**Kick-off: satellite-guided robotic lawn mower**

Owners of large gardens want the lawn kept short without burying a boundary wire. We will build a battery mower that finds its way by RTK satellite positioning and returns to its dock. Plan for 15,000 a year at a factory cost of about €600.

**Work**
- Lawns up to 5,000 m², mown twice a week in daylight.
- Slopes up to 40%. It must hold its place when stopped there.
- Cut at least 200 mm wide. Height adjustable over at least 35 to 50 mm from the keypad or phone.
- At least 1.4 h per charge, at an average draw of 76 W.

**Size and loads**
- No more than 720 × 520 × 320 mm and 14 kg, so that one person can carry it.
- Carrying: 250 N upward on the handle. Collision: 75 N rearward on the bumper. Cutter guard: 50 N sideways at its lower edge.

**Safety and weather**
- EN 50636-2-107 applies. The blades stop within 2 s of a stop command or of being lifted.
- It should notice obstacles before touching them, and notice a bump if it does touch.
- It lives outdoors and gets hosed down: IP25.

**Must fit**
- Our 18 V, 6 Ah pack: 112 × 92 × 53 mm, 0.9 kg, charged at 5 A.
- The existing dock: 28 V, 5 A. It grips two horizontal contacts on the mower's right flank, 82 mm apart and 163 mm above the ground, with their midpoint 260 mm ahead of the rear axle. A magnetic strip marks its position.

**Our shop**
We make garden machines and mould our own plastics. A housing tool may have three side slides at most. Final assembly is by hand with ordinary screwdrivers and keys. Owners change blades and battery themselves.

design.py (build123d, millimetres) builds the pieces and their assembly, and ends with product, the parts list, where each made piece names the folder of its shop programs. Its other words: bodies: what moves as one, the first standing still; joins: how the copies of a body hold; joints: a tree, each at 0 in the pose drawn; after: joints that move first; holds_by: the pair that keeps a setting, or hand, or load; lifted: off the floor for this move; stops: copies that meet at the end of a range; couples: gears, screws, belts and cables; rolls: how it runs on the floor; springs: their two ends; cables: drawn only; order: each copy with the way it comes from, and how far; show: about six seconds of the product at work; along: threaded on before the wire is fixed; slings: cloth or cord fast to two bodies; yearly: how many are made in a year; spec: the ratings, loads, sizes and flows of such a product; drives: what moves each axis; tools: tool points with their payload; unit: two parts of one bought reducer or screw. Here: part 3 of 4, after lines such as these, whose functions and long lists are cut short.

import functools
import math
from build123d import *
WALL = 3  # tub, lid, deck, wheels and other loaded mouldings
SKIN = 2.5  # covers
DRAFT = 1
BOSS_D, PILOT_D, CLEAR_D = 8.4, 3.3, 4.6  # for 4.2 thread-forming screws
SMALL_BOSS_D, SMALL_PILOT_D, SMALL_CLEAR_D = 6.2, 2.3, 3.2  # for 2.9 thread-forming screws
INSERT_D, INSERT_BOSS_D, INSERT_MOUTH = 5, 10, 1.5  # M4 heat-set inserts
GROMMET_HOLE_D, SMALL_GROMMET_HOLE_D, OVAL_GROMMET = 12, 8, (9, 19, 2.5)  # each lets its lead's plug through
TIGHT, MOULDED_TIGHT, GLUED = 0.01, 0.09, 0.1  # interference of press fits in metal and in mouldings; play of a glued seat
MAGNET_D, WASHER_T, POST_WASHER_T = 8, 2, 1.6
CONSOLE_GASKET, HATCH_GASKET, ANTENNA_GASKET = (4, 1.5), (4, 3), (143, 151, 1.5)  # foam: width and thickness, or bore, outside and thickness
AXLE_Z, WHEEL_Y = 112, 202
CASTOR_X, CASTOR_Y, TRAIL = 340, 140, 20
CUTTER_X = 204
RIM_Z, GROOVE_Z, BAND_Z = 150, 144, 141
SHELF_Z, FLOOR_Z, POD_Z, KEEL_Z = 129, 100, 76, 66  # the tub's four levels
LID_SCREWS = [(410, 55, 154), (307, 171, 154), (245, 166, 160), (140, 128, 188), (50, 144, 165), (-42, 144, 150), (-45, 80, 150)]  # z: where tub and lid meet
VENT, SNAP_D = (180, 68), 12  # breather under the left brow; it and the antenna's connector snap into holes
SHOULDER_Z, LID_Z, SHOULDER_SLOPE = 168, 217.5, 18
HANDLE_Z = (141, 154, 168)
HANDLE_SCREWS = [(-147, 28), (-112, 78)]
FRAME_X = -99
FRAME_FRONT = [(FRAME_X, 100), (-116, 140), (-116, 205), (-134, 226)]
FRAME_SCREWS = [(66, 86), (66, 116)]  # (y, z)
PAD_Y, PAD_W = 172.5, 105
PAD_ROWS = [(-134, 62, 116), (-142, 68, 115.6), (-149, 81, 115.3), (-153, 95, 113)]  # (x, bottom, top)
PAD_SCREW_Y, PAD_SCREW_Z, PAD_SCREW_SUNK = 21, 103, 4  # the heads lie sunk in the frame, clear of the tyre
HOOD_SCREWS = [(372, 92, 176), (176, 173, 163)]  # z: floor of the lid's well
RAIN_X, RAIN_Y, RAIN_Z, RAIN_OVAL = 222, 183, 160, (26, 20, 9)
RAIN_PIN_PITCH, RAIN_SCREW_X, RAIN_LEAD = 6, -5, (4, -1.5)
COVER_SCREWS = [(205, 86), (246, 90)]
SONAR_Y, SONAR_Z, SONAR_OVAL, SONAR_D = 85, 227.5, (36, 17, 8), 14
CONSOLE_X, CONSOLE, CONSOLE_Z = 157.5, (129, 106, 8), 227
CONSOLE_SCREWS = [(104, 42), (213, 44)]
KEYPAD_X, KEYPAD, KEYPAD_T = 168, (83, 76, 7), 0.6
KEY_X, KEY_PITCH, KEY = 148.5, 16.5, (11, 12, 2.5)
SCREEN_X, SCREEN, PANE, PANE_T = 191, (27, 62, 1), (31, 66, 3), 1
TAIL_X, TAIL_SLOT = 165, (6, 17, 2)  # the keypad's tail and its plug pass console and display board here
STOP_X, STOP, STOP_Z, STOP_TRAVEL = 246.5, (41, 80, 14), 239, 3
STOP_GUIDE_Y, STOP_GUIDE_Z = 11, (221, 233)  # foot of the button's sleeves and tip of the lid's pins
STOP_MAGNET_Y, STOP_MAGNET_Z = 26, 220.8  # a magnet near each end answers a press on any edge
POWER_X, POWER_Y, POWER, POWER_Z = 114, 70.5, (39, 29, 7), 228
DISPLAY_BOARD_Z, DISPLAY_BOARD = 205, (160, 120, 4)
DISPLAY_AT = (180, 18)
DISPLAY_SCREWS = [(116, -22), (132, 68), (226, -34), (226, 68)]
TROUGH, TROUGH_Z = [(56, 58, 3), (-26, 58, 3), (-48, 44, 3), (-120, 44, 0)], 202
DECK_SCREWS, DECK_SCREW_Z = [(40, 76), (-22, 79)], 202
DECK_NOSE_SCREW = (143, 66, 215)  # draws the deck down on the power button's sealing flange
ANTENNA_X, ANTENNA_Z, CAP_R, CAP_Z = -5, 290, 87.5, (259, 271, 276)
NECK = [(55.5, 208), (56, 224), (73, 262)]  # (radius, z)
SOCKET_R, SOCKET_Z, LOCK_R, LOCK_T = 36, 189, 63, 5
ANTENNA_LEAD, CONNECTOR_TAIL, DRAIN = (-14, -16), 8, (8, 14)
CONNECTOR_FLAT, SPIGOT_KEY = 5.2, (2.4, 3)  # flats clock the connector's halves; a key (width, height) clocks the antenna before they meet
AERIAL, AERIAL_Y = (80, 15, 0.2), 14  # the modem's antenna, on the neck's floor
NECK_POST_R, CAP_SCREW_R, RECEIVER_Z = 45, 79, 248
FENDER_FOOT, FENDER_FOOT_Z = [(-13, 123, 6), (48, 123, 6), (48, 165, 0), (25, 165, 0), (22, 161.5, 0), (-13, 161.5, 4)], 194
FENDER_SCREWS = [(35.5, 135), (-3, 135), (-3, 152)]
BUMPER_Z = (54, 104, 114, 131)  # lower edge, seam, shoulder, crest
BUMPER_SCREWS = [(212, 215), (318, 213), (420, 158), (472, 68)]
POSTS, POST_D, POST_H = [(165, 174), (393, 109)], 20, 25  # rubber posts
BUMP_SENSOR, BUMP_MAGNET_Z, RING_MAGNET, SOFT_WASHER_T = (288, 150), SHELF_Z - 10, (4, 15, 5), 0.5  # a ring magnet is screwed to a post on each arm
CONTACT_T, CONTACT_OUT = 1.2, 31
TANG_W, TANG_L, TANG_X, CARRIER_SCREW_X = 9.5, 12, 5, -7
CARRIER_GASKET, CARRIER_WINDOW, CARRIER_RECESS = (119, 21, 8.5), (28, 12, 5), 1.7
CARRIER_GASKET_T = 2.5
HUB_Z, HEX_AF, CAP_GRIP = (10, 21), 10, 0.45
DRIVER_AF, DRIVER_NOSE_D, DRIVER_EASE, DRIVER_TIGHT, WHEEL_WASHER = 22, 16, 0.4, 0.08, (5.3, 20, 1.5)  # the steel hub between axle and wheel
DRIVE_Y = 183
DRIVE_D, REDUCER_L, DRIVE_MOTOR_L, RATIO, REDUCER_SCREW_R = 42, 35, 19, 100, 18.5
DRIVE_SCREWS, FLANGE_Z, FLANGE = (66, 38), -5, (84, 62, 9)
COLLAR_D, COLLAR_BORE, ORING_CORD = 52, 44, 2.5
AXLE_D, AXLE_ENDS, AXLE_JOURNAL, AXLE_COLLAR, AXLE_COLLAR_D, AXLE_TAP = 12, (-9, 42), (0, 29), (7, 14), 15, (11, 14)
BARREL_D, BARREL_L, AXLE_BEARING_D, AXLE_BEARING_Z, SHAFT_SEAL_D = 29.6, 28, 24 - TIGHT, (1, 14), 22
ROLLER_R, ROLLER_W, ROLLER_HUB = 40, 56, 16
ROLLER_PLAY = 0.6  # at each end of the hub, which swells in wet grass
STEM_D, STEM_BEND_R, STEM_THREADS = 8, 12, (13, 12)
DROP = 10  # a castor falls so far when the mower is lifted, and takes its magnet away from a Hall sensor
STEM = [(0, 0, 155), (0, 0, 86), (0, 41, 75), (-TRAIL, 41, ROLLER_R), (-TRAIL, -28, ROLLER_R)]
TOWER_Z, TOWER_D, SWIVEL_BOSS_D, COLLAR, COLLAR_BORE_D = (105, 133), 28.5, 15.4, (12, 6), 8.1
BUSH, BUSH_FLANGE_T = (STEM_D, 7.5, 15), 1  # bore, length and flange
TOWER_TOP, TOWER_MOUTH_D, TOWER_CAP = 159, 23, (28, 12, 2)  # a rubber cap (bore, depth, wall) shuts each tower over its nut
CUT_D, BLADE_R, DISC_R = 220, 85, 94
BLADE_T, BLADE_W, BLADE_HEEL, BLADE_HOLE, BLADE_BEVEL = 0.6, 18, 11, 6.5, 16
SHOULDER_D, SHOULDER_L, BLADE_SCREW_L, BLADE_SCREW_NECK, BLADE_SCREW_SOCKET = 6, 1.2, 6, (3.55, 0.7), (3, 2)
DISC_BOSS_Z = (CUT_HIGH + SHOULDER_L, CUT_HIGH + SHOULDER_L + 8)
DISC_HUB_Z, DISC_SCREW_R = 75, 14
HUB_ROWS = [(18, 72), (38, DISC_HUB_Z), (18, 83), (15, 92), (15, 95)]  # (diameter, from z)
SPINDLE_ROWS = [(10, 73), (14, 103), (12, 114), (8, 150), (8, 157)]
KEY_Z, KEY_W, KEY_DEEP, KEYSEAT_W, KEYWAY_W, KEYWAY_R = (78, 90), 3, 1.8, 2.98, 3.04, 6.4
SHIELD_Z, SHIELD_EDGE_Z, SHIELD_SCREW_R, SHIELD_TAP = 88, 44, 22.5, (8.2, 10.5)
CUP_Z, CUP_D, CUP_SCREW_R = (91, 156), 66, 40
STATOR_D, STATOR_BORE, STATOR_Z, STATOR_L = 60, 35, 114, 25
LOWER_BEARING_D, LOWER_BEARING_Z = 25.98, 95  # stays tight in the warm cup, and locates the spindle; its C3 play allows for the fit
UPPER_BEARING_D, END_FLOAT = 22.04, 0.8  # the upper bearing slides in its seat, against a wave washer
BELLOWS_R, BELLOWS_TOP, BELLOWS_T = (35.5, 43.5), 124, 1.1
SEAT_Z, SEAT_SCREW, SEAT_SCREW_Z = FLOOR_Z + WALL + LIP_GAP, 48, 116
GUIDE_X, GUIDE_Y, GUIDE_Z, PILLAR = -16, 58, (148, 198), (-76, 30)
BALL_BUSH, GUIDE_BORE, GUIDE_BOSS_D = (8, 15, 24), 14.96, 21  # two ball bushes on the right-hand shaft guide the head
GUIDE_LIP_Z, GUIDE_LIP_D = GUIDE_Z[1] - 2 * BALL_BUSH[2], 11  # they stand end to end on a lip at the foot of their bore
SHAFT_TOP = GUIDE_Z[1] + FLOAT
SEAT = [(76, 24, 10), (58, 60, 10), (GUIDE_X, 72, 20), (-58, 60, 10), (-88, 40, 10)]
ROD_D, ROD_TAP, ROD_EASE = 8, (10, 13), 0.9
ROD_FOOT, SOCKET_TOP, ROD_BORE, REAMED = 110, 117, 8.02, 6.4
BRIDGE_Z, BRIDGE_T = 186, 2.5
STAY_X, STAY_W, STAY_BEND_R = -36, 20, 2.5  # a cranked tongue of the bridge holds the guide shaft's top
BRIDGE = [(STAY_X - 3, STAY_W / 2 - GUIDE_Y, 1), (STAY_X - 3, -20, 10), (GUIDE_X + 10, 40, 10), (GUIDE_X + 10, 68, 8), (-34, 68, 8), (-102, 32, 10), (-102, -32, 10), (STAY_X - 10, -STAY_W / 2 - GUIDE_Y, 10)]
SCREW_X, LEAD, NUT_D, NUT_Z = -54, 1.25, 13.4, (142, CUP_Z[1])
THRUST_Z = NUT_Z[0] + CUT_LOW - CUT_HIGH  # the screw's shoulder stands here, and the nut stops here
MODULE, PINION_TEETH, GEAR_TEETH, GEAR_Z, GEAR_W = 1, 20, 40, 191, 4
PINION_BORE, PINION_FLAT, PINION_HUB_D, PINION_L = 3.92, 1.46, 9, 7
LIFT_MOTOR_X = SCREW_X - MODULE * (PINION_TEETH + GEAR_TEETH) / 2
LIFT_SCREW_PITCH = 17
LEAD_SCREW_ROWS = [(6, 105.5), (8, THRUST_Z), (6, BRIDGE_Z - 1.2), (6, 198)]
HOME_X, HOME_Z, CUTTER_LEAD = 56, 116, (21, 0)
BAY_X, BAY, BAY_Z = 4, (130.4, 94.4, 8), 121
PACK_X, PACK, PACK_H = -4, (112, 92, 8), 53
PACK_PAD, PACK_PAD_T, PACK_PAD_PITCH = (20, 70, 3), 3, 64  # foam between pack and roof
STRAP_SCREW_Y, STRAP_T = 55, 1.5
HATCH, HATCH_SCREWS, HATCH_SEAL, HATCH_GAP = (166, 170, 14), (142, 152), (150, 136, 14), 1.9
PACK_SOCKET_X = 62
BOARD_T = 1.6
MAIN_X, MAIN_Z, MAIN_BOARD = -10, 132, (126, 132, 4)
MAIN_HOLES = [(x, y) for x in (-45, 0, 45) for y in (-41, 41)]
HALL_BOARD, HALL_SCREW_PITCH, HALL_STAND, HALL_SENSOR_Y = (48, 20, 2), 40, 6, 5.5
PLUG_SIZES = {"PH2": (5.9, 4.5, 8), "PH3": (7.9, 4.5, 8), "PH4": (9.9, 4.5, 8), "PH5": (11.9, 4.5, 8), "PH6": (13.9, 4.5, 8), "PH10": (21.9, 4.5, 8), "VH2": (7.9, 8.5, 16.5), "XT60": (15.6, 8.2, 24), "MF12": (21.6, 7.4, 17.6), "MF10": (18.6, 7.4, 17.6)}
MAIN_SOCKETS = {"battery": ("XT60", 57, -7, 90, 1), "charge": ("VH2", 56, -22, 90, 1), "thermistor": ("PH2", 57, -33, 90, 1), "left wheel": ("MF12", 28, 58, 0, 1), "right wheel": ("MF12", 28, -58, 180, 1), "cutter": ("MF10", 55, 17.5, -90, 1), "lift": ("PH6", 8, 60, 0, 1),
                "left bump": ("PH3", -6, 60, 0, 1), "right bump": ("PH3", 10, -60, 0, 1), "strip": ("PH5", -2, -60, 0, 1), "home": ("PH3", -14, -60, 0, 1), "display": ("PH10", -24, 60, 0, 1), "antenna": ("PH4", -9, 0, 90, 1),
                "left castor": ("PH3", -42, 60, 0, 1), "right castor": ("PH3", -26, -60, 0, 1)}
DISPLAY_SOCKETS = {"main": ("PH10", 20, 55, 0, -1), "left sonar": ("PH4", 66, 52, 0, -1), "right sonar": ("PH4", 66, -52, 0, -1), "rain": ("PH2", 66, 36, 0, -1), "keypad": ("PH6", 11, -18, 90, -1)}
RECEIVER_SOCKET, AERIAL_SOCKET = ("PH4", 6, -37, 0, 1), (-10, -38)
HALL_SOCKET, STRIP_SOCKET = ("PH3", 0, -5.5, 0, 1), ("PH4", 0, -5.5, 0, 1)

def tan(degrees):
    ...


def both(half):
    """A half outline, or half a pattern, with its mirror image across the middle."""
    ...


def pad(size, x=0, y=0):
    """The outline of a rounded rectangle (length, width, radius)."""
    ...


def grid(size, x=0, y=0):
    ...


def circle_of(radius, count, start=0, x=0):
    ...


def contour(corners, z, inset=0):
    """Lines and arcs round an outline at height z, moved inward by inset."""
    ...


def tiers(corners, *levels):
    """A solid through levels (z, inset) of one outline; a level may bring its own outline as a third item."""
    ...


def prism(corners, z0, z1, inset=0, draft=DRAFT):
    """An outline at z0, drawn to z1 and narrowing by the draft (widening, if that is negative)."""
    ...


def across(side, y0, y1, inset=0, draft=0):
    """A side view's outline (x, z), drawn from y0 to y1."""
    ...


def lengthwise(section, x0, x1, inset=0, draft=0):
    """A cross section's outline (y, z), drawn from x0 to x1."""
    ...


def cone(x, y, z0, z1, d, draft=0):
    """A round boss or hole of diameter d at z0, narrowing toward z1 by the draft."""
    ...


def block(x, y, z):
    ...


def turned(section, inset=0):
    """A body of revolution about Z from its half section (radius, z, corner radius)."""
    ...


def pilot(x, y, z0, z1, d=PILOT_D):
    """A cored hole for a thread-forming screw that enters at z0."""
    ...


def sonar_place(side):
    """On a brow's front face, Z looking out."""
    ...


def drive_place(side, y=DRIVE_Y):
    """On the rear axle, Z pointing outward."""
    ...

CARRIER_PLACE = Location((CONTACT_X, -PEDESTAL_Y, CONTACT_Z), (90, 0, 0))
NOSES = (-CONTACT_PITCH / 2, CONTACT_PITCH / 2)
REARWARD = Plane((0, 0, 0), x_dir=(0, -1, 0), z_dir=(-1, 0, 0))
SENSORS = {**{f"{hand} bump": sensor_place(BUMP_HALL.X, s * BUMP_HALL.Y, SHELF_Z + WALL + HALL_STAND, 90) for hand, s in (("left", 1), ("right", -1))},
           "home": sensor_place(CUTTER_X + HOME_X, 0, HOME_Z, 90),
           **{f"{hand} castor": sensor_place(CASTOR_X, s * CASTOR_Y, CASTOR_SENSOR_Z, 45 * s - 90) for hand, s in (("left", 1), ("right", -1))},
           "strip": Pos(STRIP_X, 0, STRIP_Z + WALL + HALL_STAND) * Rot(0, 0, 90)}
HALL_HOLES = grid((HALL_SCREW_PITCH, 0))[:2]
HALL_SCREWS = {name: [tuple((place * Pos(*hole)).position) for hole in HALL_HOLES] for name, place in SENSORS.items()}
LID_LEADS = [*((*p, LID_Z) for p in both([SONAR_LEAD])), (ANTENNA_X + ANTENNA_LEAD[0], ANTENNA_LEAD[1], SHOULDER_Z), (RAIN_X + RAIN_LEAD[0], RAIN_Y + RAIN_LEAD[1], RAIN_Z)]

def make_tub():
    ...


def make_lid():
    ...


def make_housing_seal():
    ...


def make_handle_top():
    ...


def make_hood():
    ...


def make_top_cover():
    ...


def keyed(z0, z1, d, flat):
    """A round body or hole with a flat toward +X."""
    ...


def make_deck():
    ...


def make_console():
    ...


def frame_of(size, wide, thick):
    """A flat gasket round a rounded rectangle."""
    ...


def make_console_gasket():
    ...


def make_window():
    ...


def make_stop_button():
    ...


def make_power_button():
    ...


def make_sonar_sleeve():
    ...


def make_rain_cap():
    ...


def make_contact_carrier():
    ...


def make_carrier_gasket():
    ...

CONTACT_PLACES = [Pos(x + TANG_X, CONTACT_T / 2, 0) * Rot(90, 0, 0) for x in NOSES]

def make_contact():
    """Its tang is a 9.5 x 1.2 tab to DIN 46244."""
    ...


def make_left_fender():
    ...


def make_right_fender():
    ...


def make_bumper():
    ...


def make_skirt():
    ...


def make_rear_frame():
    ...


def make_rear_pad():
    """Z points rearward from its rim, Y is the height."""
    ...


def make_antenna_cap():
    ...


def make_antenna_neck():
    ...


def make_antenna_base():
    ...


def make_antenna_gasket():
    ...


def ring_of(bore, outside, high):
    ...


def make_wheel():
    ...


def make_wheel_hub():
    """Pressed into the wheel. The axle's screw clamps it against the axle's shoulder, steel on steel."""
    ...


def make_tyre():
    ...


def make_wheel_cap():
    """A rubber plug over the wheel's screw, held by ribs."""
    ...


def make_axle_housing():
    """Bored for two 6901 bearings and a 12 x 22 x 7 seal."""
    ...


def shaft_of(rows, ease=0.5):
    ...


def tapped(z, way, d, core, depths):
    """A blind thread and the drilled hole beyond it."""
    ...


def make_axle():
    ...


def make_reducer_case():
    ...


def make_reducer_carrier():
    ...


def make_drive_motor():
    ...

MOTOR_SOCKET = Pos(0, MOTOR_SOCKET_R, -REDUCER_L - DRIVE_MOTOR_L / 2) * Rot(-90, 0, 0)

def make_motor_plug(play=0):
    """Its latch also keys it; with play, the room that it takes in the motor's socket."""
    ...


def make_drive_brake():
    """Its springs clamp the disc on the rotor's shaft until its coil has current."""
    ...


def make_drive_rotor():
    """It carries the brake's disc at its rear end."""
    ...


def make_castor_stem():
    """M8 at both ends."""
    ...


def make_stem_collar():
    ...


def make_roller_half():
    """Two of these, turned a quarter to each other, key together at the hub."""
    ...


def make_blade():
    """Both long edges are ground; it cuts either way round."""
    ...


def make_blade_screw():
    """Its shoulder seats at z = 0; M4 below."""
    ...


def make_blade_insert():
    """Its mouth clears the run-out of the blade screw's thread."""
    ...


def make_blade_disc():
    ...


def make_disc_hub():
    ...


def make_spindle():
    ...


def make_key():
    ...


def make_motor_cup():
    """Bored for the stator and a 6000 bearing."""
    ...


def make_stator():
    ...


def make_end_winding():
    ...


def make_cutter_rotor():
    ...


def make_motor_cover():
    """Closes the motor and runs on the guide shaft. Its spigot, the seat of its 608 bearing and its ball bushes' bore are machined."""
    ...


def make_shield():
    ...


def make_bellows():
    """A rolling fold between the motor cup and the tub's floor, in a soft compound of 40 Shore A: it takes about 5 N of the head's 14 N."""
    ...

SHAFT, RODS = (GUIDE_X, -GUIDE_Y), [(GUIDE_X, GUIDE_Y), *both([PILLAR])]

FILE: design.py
def support_seat_moulding():
    top, hats = SEAT_Z + WALL, grid((2 * SEAT_SCREW, 2 * SEAT_SCREW))
    home = [(x - CUTTER_X, y) for x, y, z in HALL_SCREWS["home"]]
    with BuildPart() as seat:
        add(prism(both(SEAT), SEAT_Z, top + 5) - prism(both(SEAT), top, top + 5, SKIN, -DRAFT))
        add([cone(x, y, SEAT_SCREW_Z + WALL, SEAT_Z, 14.4, -DRAFT) for x, y in hats])
        add([cone(x, y, SOCKET_TOP, top, 13, -DRAFT) for x, y in (SHAFT, *RODS)] + [cone(SCREW_X, 0, THRUST_Z, top, 12.4, -DRAFT)] + [cone(x, y, HOME_Z, top, SMALL_BOSS_D, -DRAFT) for x, y in home])
        add([cone(x, y, SEAT_SCREW_Z, SEAT_Z, BOSS_D + 0.4, -DRAFT) for x, y in hats] + [cone(x, y, SEAT_SCREW_Z, SEAT_SCREW_Z + WALL, CLEAR_D) for x, y in hats], mode=Mode.SUBTRACT)
        for x, y in (SHAFT, *RODS):
            add([cone(x, y, SOCKET_TOP, ROD_FOOT, ROD_D - 0.2, 0.5), cone(x, y, ROD_FOOT, ROD_FOOT - WALL, 4.5), cone(x, y, ROD_FOOT - WALL, SEAT_Z, 8.4, -DRAFT)], mode=Mode.SUBTRACT)
        add(cone(SCREW_X, 0, THRUST_Z, SEAT_Z, LEAD_SCREW_ROWS[0][0] + 0.2, -0.5), mode=Mode.SUBTRACT)
        add([pilot(x, y, HOME_Z, top - 0.2, SMALL_PILOT_D) for x, y in home] + [cone(0, 0, SEAT_Z, top, 2 * BELLOWS_R[1] + 5)], mode=Mode.SUBTRACT)
    return seat.part


def make_support_seat():
    """Reamed for the guide shaft and the three rods."""
    with BuildPart() as seat:
        add(support_seat_moulding())
        add([cone(x, y, SOCKET_TOP, SOCKET_TOP - REAMED, ROD_BORE) for x, y in (SHAFT, *RODS)], mode=Mode.SUBTRACT)
    return seat.part


def rod_to(top):
    with BuildPart() as rod:
        add(shaft_of([(ROD_D, ROD_FOOT), (ROD_D, top)], ROD_EASE))
        add(tapped(top, -1, 4, 3.3, ROD_TAP) + tapped(ROD_FOOT, 1, 4, 3.3, ROD_TAP), mode=Mode.SUBTRACT)
    return rod.part


def make_guide_rod():
    return rod_to(BRIDGE_Z)


def make_guide_shaft():
    return rod_to(SHAFT_TOP)

BRIDGE_HOLES = [*((x, y, 4.5) for x, y in RODS), (SCREW_X, 0, 8), (LIFT_MOTOR_X, 0, 7.2), *((LIFT_MOTOR_X, s * LIFT_SCREW_PITCH / 2, 3.2) for s in (1, -1))]


def bridge_outline(end):
    """The plate, with its tongue as far as x = end."""
    return [*BRIDGE, (end, BRIDGE[-1][1], 0), (end, BRIDGE[0][1], 0)]


def make_bridge():
    t, r, rise, end = BRIDGE_T, STAY_BEND_R, SHAFT_TOP - BRIDGE_Z, GUIDE_X + STAY_W / 2
    riser = STAY_X + r
    with BuildPart() as bridge:
        with BuildSketch():
            add(Face(Wire(contour(bridge_outline(STAY_X - 0.5), 0))))
            for x, y, d in BRIDGE_HOLES:
                with Locations((x, y)):
                    Circle(d / 2, mode=Mode.SUBTRACT)
        extrude(amount=t)
        add(across([(STAY_X - 0.5, 0), (riser + t, 0, r + t), (riser + t, rise, r), (end, rise), (end, rise + t), (riser, rise + t, r + t), (riser, t, r), (STAY_X - 0.5, t)], BRIDGE[-1][1], BRIDGE[0][1]))
        add(cone(*SHAFT, rise, rise + t, 4.5), mode=Mode.SUBTRACT)
    return bridge.part


LEAD_SCREW_FLAT, CLIP_GROOVE = 2, (5, GEAR_Z + GEAR_W + 0.2, 0.8)  # flat from the axis; DIN 6799 5 groove: diameter, z, width


def make_lead_screw():
    """M8 between its two journals."""
    d, z, wide = CLIP_GROOVE
    with BuildPart() as screw:
        add(shaft_of(LEAD_SCREW_ROWS))
        add([Pos(0, 0, z) * ring_of(d, 10, wide), block((LEAD_SCREW_FLAT, 5), (-5, 5), (GEAR_Z, 210))], mode=Mode.SUBTRACT)
    return screw.part


def lift_nut_moulding(bore=6.6, draft=0.5):
    (low, high), reach, slot = NUT_Z, math.dist(PILLAR, (SCREW_X, 0)), ROD_D / 2 + 0.25
    with BuildPart() as nut:
        add(prism(both([(reach - slot - 0.4, slot, 4), (reach + 6, slot, 1), (reach + 6, 8, 1), (-8, 8, 7.5)]), high, high - WALL))
        add(cone(0, 0, high - WALL, low, NUT_D, 0.5))
        add(cone(0, 0, low, high, bore, draft), mode=Mode.SUBTRACT)
    return nut.part


def make_lift_nut():
    """Tapped M8. The head rests on it, and its fork on a pillar keeps it from turning."""
    with BuildPart() as nut:
        add(lift_nut_moulding(LEAD_SCREW_ROWS[1][0], 0))
    return nut.part


def spur_gear(teeth, bore, flat, start):
    """Involute teeth, 20 degrees, on a D bore."""
    pitch = MODULE * teeth / 2
    base, root, tip = pitch * math.cos(math.radians(20)), pitch - 1.25 * MODULE, pitch + MODULE
    involute = lambda r: math.tan(a := math.acos(min(base / r, 1))) - a
    half = lambda r: (math.pi * MODULE / 2 - 0.1) / (2 * pitch) + involute(pitch) - involute(r)
    radii = [root, *(max(base, root) + (tip - max(base, root)) * f for f in (0.2, 0.45, 0.72, 1))]
    with BuildPart() as gear:
        with BuildSketch():
            with BuildLine():
                at = lambda r, k, side: Vector(r, 0).rotate(Axis.Z, start + 360 * k / teeth + side * math.degrees(half(r)))
                for k in range(teeth):
                    for side in (-1, 1):
                        Spline(*(at(r, k, side) for r in radii))
                    Line(at(tip, k, -1), at(tip, k, 1))
                    Line(at(root, k, 1), at(root, k + 1, -1))
            make_face()
            add(Face(Wire.make_circle(bore / 2)) & Face(Wire(contour(pad((20, 20, 0), flat - 10), 0))), mode=Mode.SUBTRACT)
        extrude(amount=GEAR_W)
    return gear.part


def make_lift_gear():
    return spur_gear(GEAR_TEETH, LEAD_SCREW_ROWS[2][0] + 0.1, LEAD_SCREW_FLAT + 0.05, 180 / GEAR_TEETH)


def make_lift_pinion():
    """Its hub grips the whole length of the motor shaft's flat."""
    with BuildPart() as pinion:
        add(spur_gear(PINION_TEETH, PINION_BORE, PINION_FLAT, 0))
        add(cone(0, 0, GEAR_W, PINION_L, PINION_HUB_D, DRAFT))
        add(keyed(GEAR_W, PINION_L, PINION_BORE, PINION_FLAT), mode=Mode.SUBTRACT)
    return pinion.part


def make_lift_motor():
    with BuildPart() as motor:
        add(turned([(2.03, 2.4), (3.5, 2.4), (3.5, 0), (12.5, 0), (12.5, -21), (12.2, -21), (12.2, -50), (10, -50), (10, -58), (0, -58), (0, -8.1), (2.03, -8.1)]))
        add([cone(0, s * LIFT_SCREW_PITCH / 2, 0, -5, 3) for s in (1, -1)], mode=Mode.SUBTRACT)
    return motor.part


def make_lift_shaft():
    with BuildPart() as shaft:
        add(shaft_of([(4, -8), (4, 12)], 0.3))
        add(block((1.5, 3), (-3, 3), (GEAR_Z - BRIDGE_Z, 13)), mode=Mode.SUBTRACT)
    return shaft.part


# ---- Battery bay
def make_battery():
    with BuildPart() as pack:
        add(prism(pad(PACK), 0, PACK_H, 0, 0))
        chamfer(pack.edges().group_by(Axis.Z)[0] + pack.edges().group_by(Axis.Z)[-1], 2)
    return pack.part


def make_battery_pad():
    with BuildPart() as foam:
        with BuildSketch():
            RectangleRounded(*PACK_PAD)
        extrude(amount=PACK_PAD_T)
    return foam.part


STRAP = (26, 2 * STRAP_SCREW_Y + 14, 5)


def make_retainer():
    with BuildPart() as strap:
        with BuildSketch():
            RectangleRounded(*STRAP)
            with Locations(*both([(0, STRAP_SCREW_Y)])):
                Circle(2.25, mode=Mode.SUBTRACT)
        extrude(amount=STRAP_T)
    return strap.part


def make_battery_cover():
    """Z = 0 is the tub's underside; the flange stands off it by the squeezed gasket."""
    gap, dish = HATCH_GAP, (HATCH_SEAL[0] - 9, HATCH_SEAL[1] - 9, 10)
    with BuildPart() as cover:
        add([prism(pad(HATCH), -gap, -gap - WALL, 0, 2), prism(pad(dish), -gap - WALL, -5 - WALL, -WALL, 12)])
        add(prism(pad(HATCH), -gap - WALL, -5 - WALL, WALL * tan(2), 2) - prism(pad(HATCH), -gap - WALL, -5 - WALL, 2.4, -2))  # keeps the flange flat between its screws
        add([cone(x, y, 0, -gap, 9, -2) for x, y in grid(HATCH_SCREWS)])
        add([prism(pad(dish), -gap, -5, 0, 12), *(cone(x, y, 0, -gap - WALL, 4.5) for x, y in grid(HATCH_SCREWS))], mode=Mode.SUBTRACT)
    return cover.part


def make_battery_gasket():
    return frame_of(HATCH_SEAL, *HATCH_GASKET)


# ---- Circuit boards, each about its own middle
def board_of(size, holes, pins=(), slot=None):
    with BuildPart() as board:
        with BuildSketch():
            RectangleRounded(*size)
            with Locations(*holes):
                Circle(SMALL_CLEAR_D / 2, mode=Mode.SUBTRACT)
            for x, y, d in pins:
                with Locations((x, y)):
                    Circle(d / 2, mode=Mode.SUBTRACT)
            if slot:
                with Locations(slot):
                    RectangleRounded(*TAIL_SLOT, mode=Mode.SUBTRACT)
        extrude(amount=BOARD_T)
    return board.part


DISPLAY_HOLES, DISPLAY_SLOT = [(x - DISPLAY_AT[0], y - DISPLAY_AT[1]) for x, y in DISPLAY_SCREWS], (TAIL_X - DISPLAY_AT[0], -DISPLAY_AT[1])
LCD_ROW_X, LCD_PINS = 14.75, (8, 6)  # logic row and backlight row differ, so that the LCD goes in one way round only
POWER_PINS = {"VH2": (3.96, 1.7, 0.55), "XT60": (7.2, 4.5, 0)}  # pitch, hole, and how far the row lies off the socket's middle
RECEIVER_BOARD, RECEIVER_HOLES = (104, 104, 40), circle_of(NECK_POST_R, 3)


def make_main_board():
    power = [(x, y, *POWER_PINS[kind]) for kind, x, y, *_ in MAIN_SOCKETS.values() if kind in POWER_PINS]
    return board_of(MAIN_BOARD, MAIN_HOLES, [(x - aside, y + s * pitch / 2, d) for x, y, pitch, d, aside in power for s in (1, -1)])


def make_display_board():
    return board_of(DISPLAY_BOARD, DISPLAY_HOLES, slot=DISPLAY_SLOT)


def make_receiver_board():
    return board_of(RECEIVER_BOARD, RECEIVER_HOLES)


def make_hall_board():
    return board_of(HALL_BOARD, HALL_HOLES)


def make_strip_board():
    return board_of(HALL_BOARD, HALL_HOLES)


# ---- Bought parts, to their catalogue sizes
def screw_of(d, length, head, drive, point=0.0):
    """head: its half section above z = 0; drive: flats of its socket, or 0 for a cross recess."""
    high = head[-1][1]
    tip = [(0.1 * d, -length), (d / 2, point - length)] if point else [(0.38 * d, -length), (d / 2, 0.12 * d - length)]
    with BuildPart() as screw:
        with BuildSketch(Plane.XZ):
            Polygon((0, -length), *tip, (d / 2, 0), *head, (0, high), align=None)
        revolve(axis=Axis.Z)
        with BuildSketch(Plane.XY.offset(high)):
            if drive:
                RegularPolygon(drive / 2, 6, major_radius=False)
            else:
                Rectangle(d, 0.22 * d)
                Rectangle(0.22 * d, d)
        extrude(amount=-0.55 * high, mode=Mode.SUBTRACT)
    return screw.part


@functools.cache
def make_tapping_screw(d, length):
    return screw_of(d, length, [(0.95 * d, 0), (0.95 * d, 0.48 * d), (0.62 * d, 0.83 * d)], 0, 0.8 * d)


@functools.cache
def make_cap_screw(d, length):
    r, drive = {3: (2.75, 2.5), 4: (3.5, 3), 5: (4.25, 4), 6: (5, 5)}[d]
    return screw_of(d, length, [(r, 0), (r, 0.9 * d), (r - 0.1 * d, d)], drive)


@functools.cache
def make_button_screw(d, length):
    r, drive = {3: (2.85, 2), 4: (3.8, 2.5), 5: (4.75, 3), 6: (5.25, 4)}[d]
    return screw_of(d, length, [(r, 0), (r, 0.08 * d), (0.9 * r, 0.24 * d), (0.42 * r, 0.55 * d)], drive)


def make_lock_nut():
    with BuildPart() as nut:
        with BuildSketch():
            RegularPolygon(6.5, 6, major_radius=False)
        extrude(amount=6.8)
        add(cone(0, 0, 6.8, 9.2, 12.2, 20))
        add(cone(0, 0, 0, 9.2, STEM_D), mode=Mode.SUBTRACT)
    return nut.part


def make_bearing_rings(bore, outside, wide):
    """The outer ring carries the two seals, whose lips run in notches of the inner ring."""
    r0, r1, ease = bore / 2, outside / 2, 0.3
    race = r0 + 0.32 * (r1 - r0)
    notch = race - 0.4
    inner = [(r0, ease), (r0 + ease, 0), (notch, 0), (notch, 0.8), (race, 0.8)]
    outer = [(r1, ease), (r1 - ease, 0), (r1 - 1.6, 0), (r1 - 1.6, 0.2), (notch + 0.02, 0.2), (notch + 0.02, 0.78), (race + 0.3, 0.78)]
    return [turned([*half, *((r, wide - z) for r, z in reversed(half))]) for half in (inner, outer)]


def make_flanged_bush(bore, length, flange):
    """Its flange lies on z = 0; its barrel runs down, with the oversize that holds it in an H7 bore."""
    inside, outside = bore / 2 + 0.03, bore / 2 + 1 + MOULDED_TIGHT / 2
    top, end = BUSH_FLANGE_T, BUSH_FLANGE_T - length
    return turned([(inside, top), (flange / 2, top), (flange / 2, 0), (outside, 0), (outside, end + 0.8), (outside - 0.45, end), (inside, end)])


def make_ball_bush():
    shaft, outside, length = BALL_BUSH
    with BuildPart() as bush:
        add(ring_of(shaft + 0.04, outside, length))
        chamfer(bush.edges().filter_by(GeomType.CIRCLE), 0.4)
    return bush.part


def make_shaft_seal():
    """Its rubber jacket is 0.2 larger than the bore."""
    shaft, jacket = AXLE_D / 2, SHAFT_SEAL_D / 2 + 0.1
    return turned([(shaft - 0.2, 2), (shaft + 0.8, 0.6), (shaft + 1.2, 5.5), (jacket - 1.4, 5.5), (jacket - 1.4, 0), (jacket - 0.4, 0), (jacket, 0.7), (jacket, 7), (shaft + 0.3, 7)])


def make_o_ring():
    with BuildPart() as ring:
        Torus((COLLAR_BORE + 1 + ORING_CORD) / 2, ORING_CORD / 2)
    return ring.part


def make_grommet(lead, hole=GROMMET_HOLE_D):
    """Its skin is pierced by the lead, and closes round it. It sits in a 3 mm wall whose top is z = 0."""
    r, pierced = hole / 2, lead / 2 + 0.05
    bore, foot = max(r - 1.2, pierced + 0.1), -WALL - 1.2
    return turned([(pierced, 1.5), (r + 1.5, 1.5, 0.8), (r + 1.5, 0), (r, 0), (r, -WALL), (r + 1, -WALL), (r, foot), (bore, foot), (bore, 0.7), (pierced, 0.7)])


def make_oval_grommet(lead):
    """Slit from one side, so that it goes round the lead. It sits in a 3 mm wall whose top is z = 0."""
    with BuildPart() as grommet:
        add(tiers(pad(OVAL_GROMMET), (-WALL - 1.2, 0), (-WALL, -0.6)))
        add([prism(pad(OVAL_GROMMET), -WALL, 0, 0, 0), prism(pad(OVAL_GROMMET), 0, 1.5, -1.5, 0)])
        add([prism(pad(OVAL_GROMMET), -WALL - 1.2, 0.7, 1.2, 0), cone(0, 0, 0, 1.5, lead + 0.1)], mode=Mode.SUBTRACT)
    return grommet.part


def make_tower_cap():
    """The tower's end lies on z = 0."""
    bore, deep, wall = TOWER_CAP
    return turned([(0, 0), (bore / 2, 0), (bore / 2, -deep), (bore / 2 + wall, -deep), (bore / 2 + wall, wall, 1.5), (0, wall)])


def make_e_clip():
    with BuildPart() as clip:
        add(ring_of(CLIP_GROOVE[0], 11, 0.7))
        add(prism([(0, 2.05), (7, 3), (7, -3), (0, -2.05)], 0, 0.7, 0, 0), mode=Mode.SUBTRACT)
    return clip.part


def make_post_plate():
    """Steel end plate of a rubber post, with its M6 nut."""
    return turned([(3, 0), (POST_D / 2, 0), (POST_D / 2, 2), (4.5, 2), (4.5, 6), (3, 6)])


def make_post_rubber():
    return turned([(0, 7), (4.5, 7), (4.5, 2), (POST_D / 2, 2), (POST_D / 2 - 1, POST_H / 2, 30), (POST_D / 2, POST_H - 2), (4.5, POST_H - 2), (4.5, POST_H - 7), (0, POST_H - 7)])


def make_keypad():
    with BuildPart() as keypad:
        with BuildSketch():
            RectangleRounded(*KEYPAD)
            with Locations((SCREEN_X - KEYPAD_X, 0)):
                RectangleRounded(*SCREEN, mode=Mode.SUBTRACT)
        extrude(amount=KEYPAD_T)
        with BuildSketch(Plane.XY.offset(KEYPAD_T)):
            with Locations((KEY_X - KEYPAD_X, 0)):
                with GridLocations(KEY_PITCH, KEY_PITCH, 2, 4):
                    RectangleRounded(*KEY)
        extrude(amount=0.6)
    return keypad.part


def make_lcd():
    """Glass and backlight on two rows of pins."""
    high = CONSOLE_Z - WALL - 0.4 - DISPLAY_BOARD_Z - BOARD_T
    with BuildPart() as lcd:
        add([block((-17, 17), (-35, 35), (high - 6, high)), *(block((s * LCD_ROW_X - 1.25, s * LCD_ROW_X + 1.25), (-1.27 * pins, 1.27 * pins), (0, high - 6)) for s, pins in zip((-1, 1), LCD_PINS))])
    return lcd.part


def make_power_switch():
    with BuildPart() as switch:
        add([block((-3, 3), (-3, 3), (0, 3.6)), cone(0, 0, 3.6, 13, 3.5, 1)])
    return switch.part


def make_patch():
    with BuildPart() as patch:
        add([prism(pad((50, 50, 3)), 0, 6, 0, 0), prism(pad((38, 38, 3)), 6, 11, 0, 0)])
    return patch.part


def make_aerial():
    with BuildPart() as aerial:
        Box(*AERIAL, align=(Align.CENTER, Align.CENTER, Align.MIN))
    return aerial.part


def make_sonar():
    return shaft_of([(SONAR_D, -16), (SONAR_D, -6)], 0.4)


def make_plug_pair(length, wide, high):
    """A keyed socket with its latched plug in it."""
    with BuildPart() as pair:
        add([block((-length / 2, length / 2), (-wide / 2, wide / 2), (0, 0.65 * high)), block((0.6 - length / 2, length / 2 - 0.6), (0.6 - wide / 2, wide / 2 - 0.6), (0.65 * high, high))])
        add(block((-1.5, 1.5), (wide / 2 - 0.6, wide / 2 + 0.8), (0.5 * high, high)))
    return pair.part


def make_pack_socket():
    """Snaps into a 3 mm wall whose underside is z = 0."""
    with BuildPart() as socket:
        add([prism(pad((8.3, 15.9, 1)), -22, WALL, 0, 0), prism(pad((13, 22, 2)), WALL, WALL + 2, 0, 0)])
        add(lengthwise([(7.9, -4), (8.5, -0.6), (8.5, -0.05), (-8.5, -0.05), (-8.5, -0.6), (-7.9, -4)], -2.5, 2.5))
    return socket.part


def snap_in(wall, tail, nose, flat=SNAP_D):
    """A panel fitting: its sealing flange lies on z = 0, and two barbs catch behind the wall."""
    r = SNAP_D / 2
    with BuildPart() as fitting:
        add([keyed(0, -tail, SNAP_D, flat), cone(0, 0, 0, 2, SNAP_D + 5), nose])
        add(lengthwise([(s * y, -wall - z) for s in (1, -1) for y, z in ((r - 0.5, 2.8), (r + 0.5, 0.6), (r + 0.5, 0.05))[::s]], -1.5, 1.5))
    return fitting.part


def make_breather():
    with BuildPart() as breather:
        add(snap_in(WALL, 6, cone(0, 0, 2, 4, SNAP_D + 2)))
        add(cone(0, 0, -6, 2, 8), mode=Mode.SUBTRACT)
    return breather.part


def make_antenna_socket():
    """Its contacts float by 0.5 mm behind a keyed, tapered nose."""
    return snap_in(SKIN, CONNECTOR_TAIL, shaft_of([(9, 0), (9, 11)], 1.5) & keyed(2, 11, 10, 3.6), CONNECTOR_FLAT)


def make_antenna_plug():
    with BuildPart() as plug:
        add(snap_in(SKIN, CONNECTOR_TAIL, cone(0, 0, 2, 16, 13), CONNECTOR_FLAT))
        add([keyed(16, 7, 9.8, 4), cone(0, 0, 16, 14.5, 11.6, 45)], mode=Mode.SUBTRACT)
    return plug.part


def make_terminal():
    """A receptacle on a contact's tang, in the contact's own frame."""
    with BuildPart() as terminal:
        add([block((-TANG_W / 2 - 0.7, TANG_W / 2 + 0.7), (-TANG_L - 1, 8 - TANG_L), (-0.8, CONTACT_T + 0.8)), across(pad((4, 4, 1.8), 0, CONTACT_T / 2), -TANG_L - 1, -TANG_L - 8)])
        add(block((-TANG_W / 2, TANG_W / 2), (-TANG_L, 0), (0.02, CONTACT_T - 0.02)), mode=Mode.SUBTRACT)
    return terminal.part


# ---- Spring, drawn as a tube of its fitted length: (outside, wire, coils, free, fitted)
STOP_SPRING = (10, 0.7, 6, 26, STOP_Z - SKIN - LID_Z)


def make_stop_spring():
    return ring_of(STOP_SPRING[0] - 2 * STOP_SPRING[1], STOP_SPRING[0], STOP_SPRING[4])


# ---- Places
SIDES = (1, -1)
CUTTER = Pos(CUTTER_X, 0, 0)
ANTENNA = Pos(ANTENNA_X, 0, 0)
MAIN = Pos(MAIN_X, 0, MAIN_Z)
DISPLAY = Pos(*DISPLAY_AT, DISPLAY_BOARD_Z)
RECEIVER = Pos(ANTENNA_X, 0, RECEIVER_Z)
*HALLS, STRIP = SENSORS.values()
DRIVES = [drive_place(s) for s in SIDES]
MOTORS, WHEELS = ([drive_place(s, y) * Rot(0, 0, 90 + 90 * s) for s in SIDES] for y in (DRIVE_Y, WHEEL_Y))
CASTORS = [Pos(CASTOR_X, s * CASTOR_Y, 0) * Rot(0, 0, -90 * s) for s in SIDES]
ROLLERS = [castor * Pos(-TRAIL, 0, ROLLER_R) * Rot(-90, 0, 0) for castor in CASTORS]
PADS = [Pos(PAD_ROWS[0][0], s * PAD_Y, 0) * REARWARD.location for s in SIDES]
PIVOTS = [CUTTER * Rot(0, 0, 60 * k) * Pos(BLADE_R, 0, DISC_BOSS_Z[k % 2]) * Rot(0 if k % 2 else 180, 0, 0) for k in range(6)]
OVER = Rot(180, 0, 0)
SOCKETS = [*((MAIN, s) for s in MAIN_SOCKETS.values()), *((DISPLAY, s) for s in DISPLAY_SOCKETS.values()), (RECEIVER, RECEIVER_SOCKET), *((hall, HALL_SOCKET) for hall in HALLS), (STRIP, STRIP_SOCKET)]


def socket_place(board, socket):
    _, x, y, angle, side = socket
    return board * Pos(x, y, BOARD_T * (side > 0)) * Rot(0, 0, angle) * Rot(0 if side > 0 else 180, 0, 0)


def plugs(kind):
    pair = make_plug_pair(*PLUG_SIZES[kind])
    return [socket_place(board, socket) * pair for board, socket in SOCKETS if socket[0] == kind]


def down(points, z=None, base=Pos()):
    """Places of screws that are driven from above."""
    return [base * Pos(p[0], p[1], p[2] if z is None else z) for p in points]


def up(points, z=None, base=Pos(), under=0):
    """Places of screws that are driven from below."""
    return [place * Pos(0, 0, -under) * OVER for place in down(points, z, base)]


if __name__ == "__main__":
    long_screw, screw, small_screw, board_screw = make_tapping_screw(4.2, 16), make_tapping_screw(4.2, 13), make_tapping_screw(2.9, 13), make_tapping_screw(2.9, 9.5)
    sensor_screw = make_tapping_screw(2.9, 8)
    inner_6901, outer_6901 = make_bearing_rings(12, 24, 6)
    inner_608, outer_608 = make_bearing_rings(8, 22, 7)
    inner_6000, outer_6000 = make_bearing_rings(10, 26, 8)
    insert, magnet, washer, post_washer = turned([(2, 0), (INSERT_D / 2, 0), (INSERT_D / 2, -8), (2, -8)]), shaft_of([(MAGNET_D, 0), (MAGNET_D, 3)], 0.15), ring_of(5.3, 15, WASHER_T), ring_of(6.4, 18, POST_WASHER_T)
    bush, lock_nut, collar, hall_board = make_flanged_bush(*BUSH), make_lock_nut(), make_stem_collar(), make_hall_board()
    rear_pad, sleeve, contact, stem, roller_half, rod, blade, blade_screw = make_rear_pad(), make_sonar_sleeve(), make_contact(), make_castor_stem(), make_roller_half(), make_guide_rod(), make_blade(), make_blade_screw()
    wheel_cap, axle_housing, axle = make_wheel_cap(), make_axle_housing(), make_axle()
    hatch_screws, strap_screws, rain = grid(HATCH_SCREWS, BAY_X), both([(0, STRAP_SCREW_Y)]), Pos(RAIN_X, RAIN_Y, RAIN_Z)
    post_foot = SHELF_Z - POST_H
    post_seats = up(both(POSTS), post_foot - WALL)
    assembly = Compound(children=[
        Pos() * make_tub(),  # Tub-1
        Pos() * make_lid(),  # Lid-1
        Pos(0, 0, GROOVE_Z) * make_housing_seal(),  # Housing seal-1
        *[p * long_screw for p in up(both(LID_SCREWS), under=WALL)],  # Lid screw
        Pos() * make_handle_top(),  # Handle top-1
        *[p * screw for p in up(both(HANDLE_SCREWS), HANDLE_Z[1] - WALL)],  # Handle screw
        Pos() * make_rear_frame(),  # Rear frame-1
        *[REARWARD.location * Pos(s * y, z, WALL - FRAME_X) * screw for y, z in FRAME_SCREWS for s in SIDES],  # Frame screw
        *[p * rear_pad for p in PADS],  # Rear pad
        *[p * Pos(s * PAD_SCREW_Y, PAD_SCREW_Z, PAD_ROWS[0][0] - FRAME_FRONT[1][0] + PAD_SCREW_SUNK) * OVER * long_screw for p in PADS for s in SIDES],  # Pad screw
        Pos() * make_hood(),  # Hood-1
        *[p * long_screw for p in up(both(HOOD_SCREWS), under=WALL)],  # Hood screw
        Pos() * make_top_cover(),  # Top cover-1
        *[p * long_screw for p in up(both(COVER_SCREWS), LID_Z - WALL)],  # Cover screw
        *[sonar_place(s) * sleeve for s in SIDES],  # Sensor sleeve
        *[sonar_place(s) * make_sonar() for s in SIDES],  # Ultrasonic sensor
        Pos() * make_deck(),  # Deck-1
        *[p * long_screw for p in up(both(DECK_SCREWS), DECK_SCREW_Z - WALL)],  # Deck screw
        *[p * board_screw for p in up([DECK_NOSE_SCREW], under=WALL)],  # Deck nose screw
        Pos(*VENT, LID_Z) * make_breather(),  # Breather-1
        Pos() * make_console(),  # Console-1
        Pos(CONSOLE_X, 0, LID_Z) * make_console_gasket(),  # Console gasket-1
        *[p * board_screw for p in up(both(CONSOLE_SCREWS), LID_Z - WALL)],  # Console screw
        Pos(SCREEN_X, 0, CONSOLE_Z - KEYPAD_T - PANE_T) * make_window(),  # Window-1
        Pos(KEYPAD_X, 0, CONSOLE_Z - KEYPAD_T) * make_keypad(),  # Keypad-1
        Pos(STOP_X, 0, 0) * make_stop_button(),  # Stop button-1
        *[Pos(STOP_X, s * STOP_MAGNET_Y, STOP_MAGNET_Z) * magnet for s in SIDES],  # Stop magnet
        *[Pos(STOP_X, s * STOP_GUIDE_Y, LID_Z) * make_stop_spring() for s in SIDES],  # Stop spring
        Pos(POWER_X, POWER_Y, 0) * make_power_button(),  # Power button-1
        DISPLAY * make_display_board(),  # Display board-1
        *[p * board_screw for p in up(DISPLAY_SCREWS, DISPLAY_BOARD_Z)],  # Display screw
        Pos(SCREEN_X, 0, DISPLAY_BOARD_Z + BOARD_T) * make_lcd(),  # LCD-1
        Pos(POWER_X, POWER_Y, DISPLAY_BOARD_Z + BOARD_T) * make_power_switch(),  # Power switch-1
        *[p * make_grommet(2) for p in down(LID_LEADS[:2])],  # Sonar grommet
        Pos(*LID_LEADS[2]) * make_grommet(3),  # Antenna grommet-1
        Pos(*LID_LEADS[3]) * make_grommet(2.5, SMALL_GROMMET_HOLE_D),  # Rain grommet-1
        CUTTER * Pos(*CUTTER_LEAD, CUP_Z[1] + WALL) * make_oval_grommet(5),  # Motor grommet-1
        rain * make_rain_cap(),  # Rain sensor cap-1
        *[rain * Pos(s * RAIN_PIN_PITCH / 2, 5, 2) * shaft_of([(2, 0), (2, 10)], 0.2) for s in SIDES],  # Rain pin
        rain * Pos(RAIN_SCREW_X, -2, -WALL) * OVER * board_screw,  # Rain screw-1
        CARRIER_PLACE * make_contact_carrier(),  # Contact carrier-1
        *[CARRIER_PLACE * p * contact for p in CONTACT_PLACES],  # Charging contact
        *[CARRIER_PLACE * p * make_terminal() for p in CONTACT_PLACES],  # Contact terminal
        CARRIER_PLACE * Pos(0, 0, CARRIER_RECESS - CARRIER_GASKET_T) * make_carrier_gasket(),  # Carrier gasket-1
        *[CARRIER_PLACE * Pos(x + CARRIER_SCREW_X, 0, -WALL - 0.4) * OVER * small_screw for x in NOSES],  # Carrier screw
        Pos() * make_left_fender(),  # Left fender-1
        Pos() * make_right_fender(),  # Right fender-1
        *[p * screw for p in down(both(FENDER_SCREWS), FENDER_FOOT_Z)],  # Fender screw
        ANTENNA * make_antenna_cap(),  # Antenna cap-1
        ANTENNA * make_antenna_neck(),  # Antenna neck-1
        ANTENNA * make_antenna_base(),  # Antenna base-1
        ANTENNA * Pos(0, 0, NECK[2][1] + SKIN) * make_antenna_gasket(),  # Antenna gasket-1
        *[p * board_screw for p in up(circle_of(CAP_SCREW_R, 6, 30), NECK[2][1], ANTENNA)],  # Cap screw
        *[p * small_screw for p in up(RECEIVER_HOLES, NECK[0][1] - WALL, ANTENNA)],  # Neck screw
        RECEIVER * make_receiver_board(),  # Receiver board-1
        *[p * board_screw for p in down(RECEIVER_HOLES, BOARD_T, RECEIVER)],  # Receiver screw
        RECEIVER * Pos(0, 0, BOARD_T) * make_patch(),  # Patch antenna-1
        ANTENNA * Pos(0, AERIAL_Y, NECK[0][1] + SKIN) * make_aerial(),  # Cellular antenna-1
        ANTENNA * Pos(-LOCK_R, 0, TROUGH_Z) * insert,  # Deck insert-1
        ANTENNA * Pos(*ANTENNA_LEAD, SOCKET_Z) * make_antenna_socket(),  # Antenna socket-1
        ANTENNA * Pos(*ANTENNA_LEAD, NECK[0][1]) * OVER * make_antenna_plug(),  # Antenna plug-1
        ANTENNA * Pos(-LOCK_R, 0, TROUGH_Z + LOCK_T) * make_cap_screw(4, 12),  # Anti-theft screw-1
        Pos() * make_bumper(),  # Bumper-1
        Pos() * make_skirt(),  # Skirt-1
        *[p * long_screw for p in up(both(BUMPER_SCREWS), BUMPER_Z[1] - WALL)],  # Bumper screw
        *[p * ring_of(*RING_MAGNET) for p in down(both([BUMP_SENSOR]), BUMP_MAGNET_Z)],  # Bump magnet
        *[p * ring_of(3.2, 7, SOFT_WASHER_T) for p in down(both([BUMP_SENSOR]), BUMP_MAGNET_Z + RING_MAGNET[2])],  # Magnet washer
        *[p * small_screw for p in down(both([BUMP_SENSOR]), BUMP_MAGNET_Z + RING_MAGNET[2] + SOFT_WASHER_T)],  # Magnet screw
        *[p * make_post_rubber() for p in down(both(POSTS), post_foot)],  # Post rubber
        *[p * make_post_plate() for p in down(both(POSTS), post_foot) + up(both(POSTS), SHELF_Z)],  # Post plate
        *[p * post_washer for p in post_seats],  # Post washer
        *[p * Pos(0, 0, POST_WASHER_T) * make_button_screw(6, 10) for p in post_seats],  # Post screw
        *[p * make_button_screw(6, 8) for p in down(both(POSTS), SHELF_Z + WALL)],  # Post top screw
        *[p * make_wheel() for p in WHEELS],  # Wheel
        *[p * make_tyre() for p in WHEELS],  # Tyre
        *[p * wheel_cap for p in WHEELS],  # Wheel cap

        *[p * make_wheel_hub() for p in WHEELS],  # Wheel hub
        *[p * Pos(0, 0, HUB_Z[1] + WALL) * ring_of(*WHEEL_WASHER) for p in WHEELS],  # Wheel washer
        *[p * Pos(0, 0, HUB_Z[1] + WALL + WHEEL_WASHER[2]) * make_button_screw(5, 12) for p in WHEELS],  # Wheel screw
        *[p * axle_housing for p in DRIVES],  # Axle housing
        *[p * axle for p in DRIVES],  # Axle
        *[p * Pos(0, 0, z) * inner_6901 for p in DRIVES for z in AXLE_BEARING_Z],  # Axle bearing inner
        *[p * Pos(0, 0, z) * outer_6901 for p in DRIVES for z in AXLE_BEARING_Z],  # Axle bearing outer
        *[p * Pos(0, 0, BARREL_L - 7) * make_shaft_seal() for p in DRIVES],  # Shaft seal
        *[p * Pos(0, 0, -0.4 * ORING_CORD) * make_o_ring() for p in DRIVES],  # Flange O-ring
        *[p * make_reducer_case() for p in DRIVES],  # Reducer case
        *[p * make_reducer_carrier() for p in DRIVES],  # Reducer carrier
        *[p * make_drive_motor() for p in MOTORS],  # Drive motor
        *[p * make_drive_brake() for p in DRIVES],  # Drive brake
        *[p * MOTOR_SOCKET * make_motor_plug() for p in MOTORS],  # Motor plug
        *[p * make_drive_rotor() for p in DRIVES],  # Drive rotor
        *[q * make_cap_screw(3, 10) for p in DRIVES for q in down(circle_of(REDUCER_SCREW_R, 4, 45), WALL, p)],  # Reducer screw
        *[q * make_tapping_screw(4.8, 16) for p in DRIVES for q in down(grid(DRIVE_SCREWS), FLANGE_Z + 4, p)],  # Drive screw
        *[p * stem for p in CASTORS],  # Castor stem
        *[q * collar for p, r in zip(CASTORS, ROLLERS) for q in (p * Pos(0, 0, TOWER_Z[0] - BUSH_FLANGE_T - COLLAR[1]), r * Pos(0, 0, ROLLER_HUB + BUSH_FLANGE_T + ROLLER_PLAY))],  # Stem collar
        *[p * seat * bush for p in CASTORS for seat in (Pos(0, 0, TOWER_Z[0]) * OVER, Pos(0, 0, TOWER_Z[1]))],  # Swivel bush
        *[q * lock_nut for p, r in zip(CASTORS, ROLLERS) for q in (p * Pos(0, 0, TOWER_Z[1] + BUSH_FLANGE_T + DROP), r * OVER * Pos(0, 0, ROLLER_HUB + BUSH_FLANGE_T + ROLLER_PLAY))],  # Stem nut
        *[p * Pos(*STEM[0]) * magnet for p in CASTORS],  # Castor magnet
        *[p * Pos(0, 0, TOWER_TOP) * make_tower_cap() for p in CASTORS],  # Tower cap
        *[p * turn * roller_half for p in ROLLERS for turn in (Pos(), OVER * Rot(0, 0, 90))],  # Roller half
        *[p * turn * Pos(0, 0, ROLLER_HUB) * bush for p in ROLLERS for turn in (Pos(), OVER)],  # Roller bush
        CUTTER * make_bellows(),  # Bellows-1
        CUTTER * make_support_seat(),  # Support seat-1
        *[p * screw for p in down(grid((2 * SEAT_SCREW, 2 * SEAT_SCREW)), SEAT_SCREW_Z + WALL, CUTTER)],  # Seat screw
        *[p * rod for p in down(RODS, 0, CUTTER)],  # Guide rod
        CUTTER * Pos(*SHAFT) * make_guide_shaft(),  # Guide shaft-1
        *[p * make_button_screw(4, 10) for p in up([*RODS, SHAFT], ROD_FOOT - WALL, CUTTER)],  # Rod screw
        CUTTER * Pos(0, 0, BRIDGE_Z) * make_bridge(),  # Bridge-1
        *[p * make_button_screw(4, 10) for p in down(RODS, BRIDGE_Z + BRIDGE_T, CUTTER) + down([SHAFT], SHAFT_TOP + BRIDGE_T, CUTTER)],  # Bridge screw
        CUTTER * Pos(SCREW_X, 0, BRIDGE_Z) * OVER * make_flanged_bush(6, 4, 12),  # Screw bush-1
        CUTTER * Pos(SCREW_X, 0, 0) * make_lead_screw(),  # Lead screw-1
        CUTTER * Pos(SCREW_X, 0, 0) * Rot(0, 0, math.degrees(math.atan2(PILLAR[1], PILLAR[0] - SCREW_X))) * make_lift_nut(),  # Lift nut-1
        CUTTER * Pos(SCREW_X, 0, GEAR_Z) * make_lift_gear(),  # Lift gear-1
        CUTTER * Pos(SCREW_X, 0, CLIP_GROOVE[1]) * make_e_clip(),  # Gear clip-1
        CUTTER * Pos(LIFT_MOTOR_X, 0, GEAR_Z) * make_lift_pinion(),  # Lift pinion-1
        CUTTER * Pos(LIFT_MOTOR_X, 0, BRIDGE_Z) * make_lift_motor(),  # Lift motor-1
        CUTTER * Pos(LIFT_MOTOR_X, 0, BRIDGE_Z) * make_lift_shaft(),  # Lift motor shaft-1
        *[p * make_button_screw(3, 6) for p in down(both([(LIFT_MOTOR_X, LIFT_SCREW_PITCH / 2)]), BRIDGE_Z + BRIDGE_T, CUTTER)],  # Lift motor screw
        CUTTER * make_motor_cup(),  # Motor cup-1
        CUTTER * make_motor_cover(),  # Motor cover-1
        *[p * make_cap_screw(4, 8) for p in down(circle_of(CUP_SCREW_R, 4, 45), CUP_Z[1] + WALL, CUTTER)],  # Cup screw
        *[CUTTER * Pos(*SHAFT, z) * make_ball_bush() for z in (GUIDE_LIP_Z, GUIDE_LIP_Z + BALL_BUSH[2])],  # Guide bush
        CUTTER * Pos(HOME_X, 0, CUP_Z[1]) * magnet,  # Home magnet-1
        CUTTER * Pos(0, 0, STATOR_Z) * make_stator(),  # Cutter stator-1
        *[CUTTER * p * make_end_winding() for p in (Pos(0, 0, STATOR_Z) * OVER, Pos(0, 0, STATOR_Z + STATOR_L))],  # End winding
        CUTTER * Pos(0, 0, STATOR_Z) * make_cutter_rotor(),  # Cutter rotor-1
        CUTTER * make_spindle(),  # Spindle-1
        CUTTER * Pos(0, 0, LOWER_BEARING_Z) * inner_6000,  # Lower bearing inner-1
        CUTTER * Pos(0, 0, LOWER_BEARING_Z) * outer_6000,  # Lower bearing outer-1
        CUTTER * Pos(0, 0, SPINDLE_ROWS[3][1]) * inner_608,  # Upper bearing inner-1
        CUTTER * Pos(0, 0, SPINDLE_ROWS[3][1]) * outer_608,  # Upper bearing outer-1
        CUTTER * Pos(0, 0, SPINDLE_ROWS[4][1]) * ring_of(17, 21.5, END_FLOAT),  # Wave washer-1
        CUTTER * make_shield(),  # Shield-1
        *[p * make_button_screw(4, 10) for p in up(circle_of(SHIELD_SCREW_R, 3), SHIELD_Z, CUTTER)],  # Shield screw
        CUTTER * Pos(SPINDLE_ROWS[0][0] / 2 - KEY_DEEP, 0, sum(KEY_Z) / 2) * Rot(0, 90, 0) * make_key(),  # Key-1
        CUTTER * make_disc_hub(),  # Disc hub-1
        CUTTER * Pos(0, 0, HUB_ROWS[0][1] - WASHER_T) * washer,  # Hub washer-1
        CUTTER * Pos(0, 0, HUB_ROWS[0][1] - WASHER_T) * OVER * make_button_screw(5, 12),  # Hub screw-1
        CUTTER * make_blade_disc(),  # Blade disc-1
        *[p * make_cap_screw(4, 10) for p in up(circle_of(DISC_SCREW_R, 3), DISC_HUB_Z - WALL, CUTTER)],  # Disc screw
        *[p * make_blade_insert() for p in PIVOTS],  # Blade insert
        *[p * Pos(0, 0, 0 if k % 2 else SHOULDER_L - BLADE_T) * blade for k, p in enumerate(PIVOTS)],  # Blade
        *[p * blade_screw for p in PIVOTS],  # Blade screw
        MAIN * make_main_board(),  # Main board-1
        *[p * board_screw for p in down(MAIN_HOLES, BOARD_T, MAIN)],  # Main board screw
        *[p * hall_board for p in HALLS],  # Hall board
        STRIP * make_strip_board(),  # Strip board-1
        *[p * Pos(0, 0, BOARD_T) * sensor_screw for places in HALL_SCREWS.values() for p in down(places)],  # Hall board screw
        *plugs("PH2"),  # Plug PH2
        *plugs("PH3"),  # Plug PH3
        *plugs("PH4"),  # Plug PH4
        *plugs("PH5"),  # Plug PH5
        *plugs("PH6"),  # Plug PH6
        *plugs("PH10"),  # Plug PH10
        *plugs("VH2"),  # Plug VH2
        *plugs("XT60"),  # Plug XT60
        *plugs("MF12"),  # Plug MF12
        *plugs("MF10"),  # Plug MF10
        Pos(PACK_X, 0, KEEL_Z) * make_battery(),  # Battery-1
        *[Pos(PACK_X + s * PACK_PAD_PITCH / 2, 0, KEEL_Z + PACK_H) * make_battery_pad() for s in SIDES],  # Battery pad
        Pos(PACK_SOCKET_X, 0, BAY_Z) * make_pack_socket(),  # Battery socket-1
        *[p * insert for p in up(hatch_screws + strap_screws, KEEL_Z)],  # Tub insert
        Pos(0, 0, KEEL_Z - STRAP_T) * make_retainer(),  # Retainer-1
        *[p * make_button_screw(4, 8) for p in up(strap_screws, KEEL_Z - STRAP_T)],  # Retainer screw
        Pos(BAY_X, 0, KEEL_Z - (HATCH_GAP + HATCH_GASKET[1]) / 2) * make_battery_gasket(),  # Battery gasket-1
        Pos(BAY_X, 0, KEEL_Z) * make_battery_cover(),  # Battery cover-1
        *[p * make_button_screw(4, 12) for p in up(hatch_screws, KEEL_Z - HATCH_GAP - WALL)],  # Battery cover screw
    ])


# ---- The product
def made(name, material, finish, **more):
    return {name: {"folder": name.lower().replace(" ", "_"), "material": material, "finish": finish, **more}}


def bought(standard, *names, **more):
    return {name: {"bought": standard, **more} for name in names}


def sealed(place, number, sizes, grams, play=""):
    """The two rings of a ball bearing."""
    return {f"{place} bearing {ring}": {"bought": f"deep groove ball bearing {number}-2RS{play}, {sizes}", "material": "bearing steel", "finish": "steel", "grams": round(share * grams, 1)} for ring, share in (("inner", 0.3), ("outer", 0.7))}


def every(name, count, first=1):
    return [f"{name}-{k}" for k in range(first, first + count)]


def thread(male, d, pitch, start, end):
    return {"male": male, "d": d, "pitch": pitch, "from": list(start), "to": list(end)}


BLACK, RED, WHITE, GREY = "#2c2c2e plastic", "#d0202e plastic", "#f2f2f2 plastic", "#3a3a3c plastic"
GEAR_MOTOR = "planetary gear motor 42 mm: brushless 18 V 30 W with Hall sensors, three-stage reducer 100:1, 4.5 N m, spring-applied brake 0.1 N m on the rotor, sunk socket"
CUTTER_MOTOR = "frameless brushless motor 60 x 25, 18 V 100 W, 0.35 N m, Hall sensors, winding thermistor"
LIFT_MOTOR = "gear motor 25 mm, 18 V, 200 rpm, 0.15 N m, encoder"
RUBBER_POST = "rubber buffer mount 20 x 25 M6, two tapped holes"
SEALING, LOCKING = ", O-ring under the head", ", locking patch"
PLUG_NAMES = {"PH": "JST PH socket and plug, 2 A, ways: ", "VH": "JST VH socket and plug, 10 A, ways: ", "XT": "board socket and plug, 30 A, two poles, XT", "MF": "Micro-Fit 3.0 socket and plug, 8.5 A, ways: "}

pieces = {
    **made("Tub", "PP-GF30", BLACK), **made("Lid", "PP-GF30", BLACK), **made("Handle top", "PP-GF30", BLACK), **made("Rear frame", "PP-GF30", BLACK), **made("Rear pad", "PP", GREY),
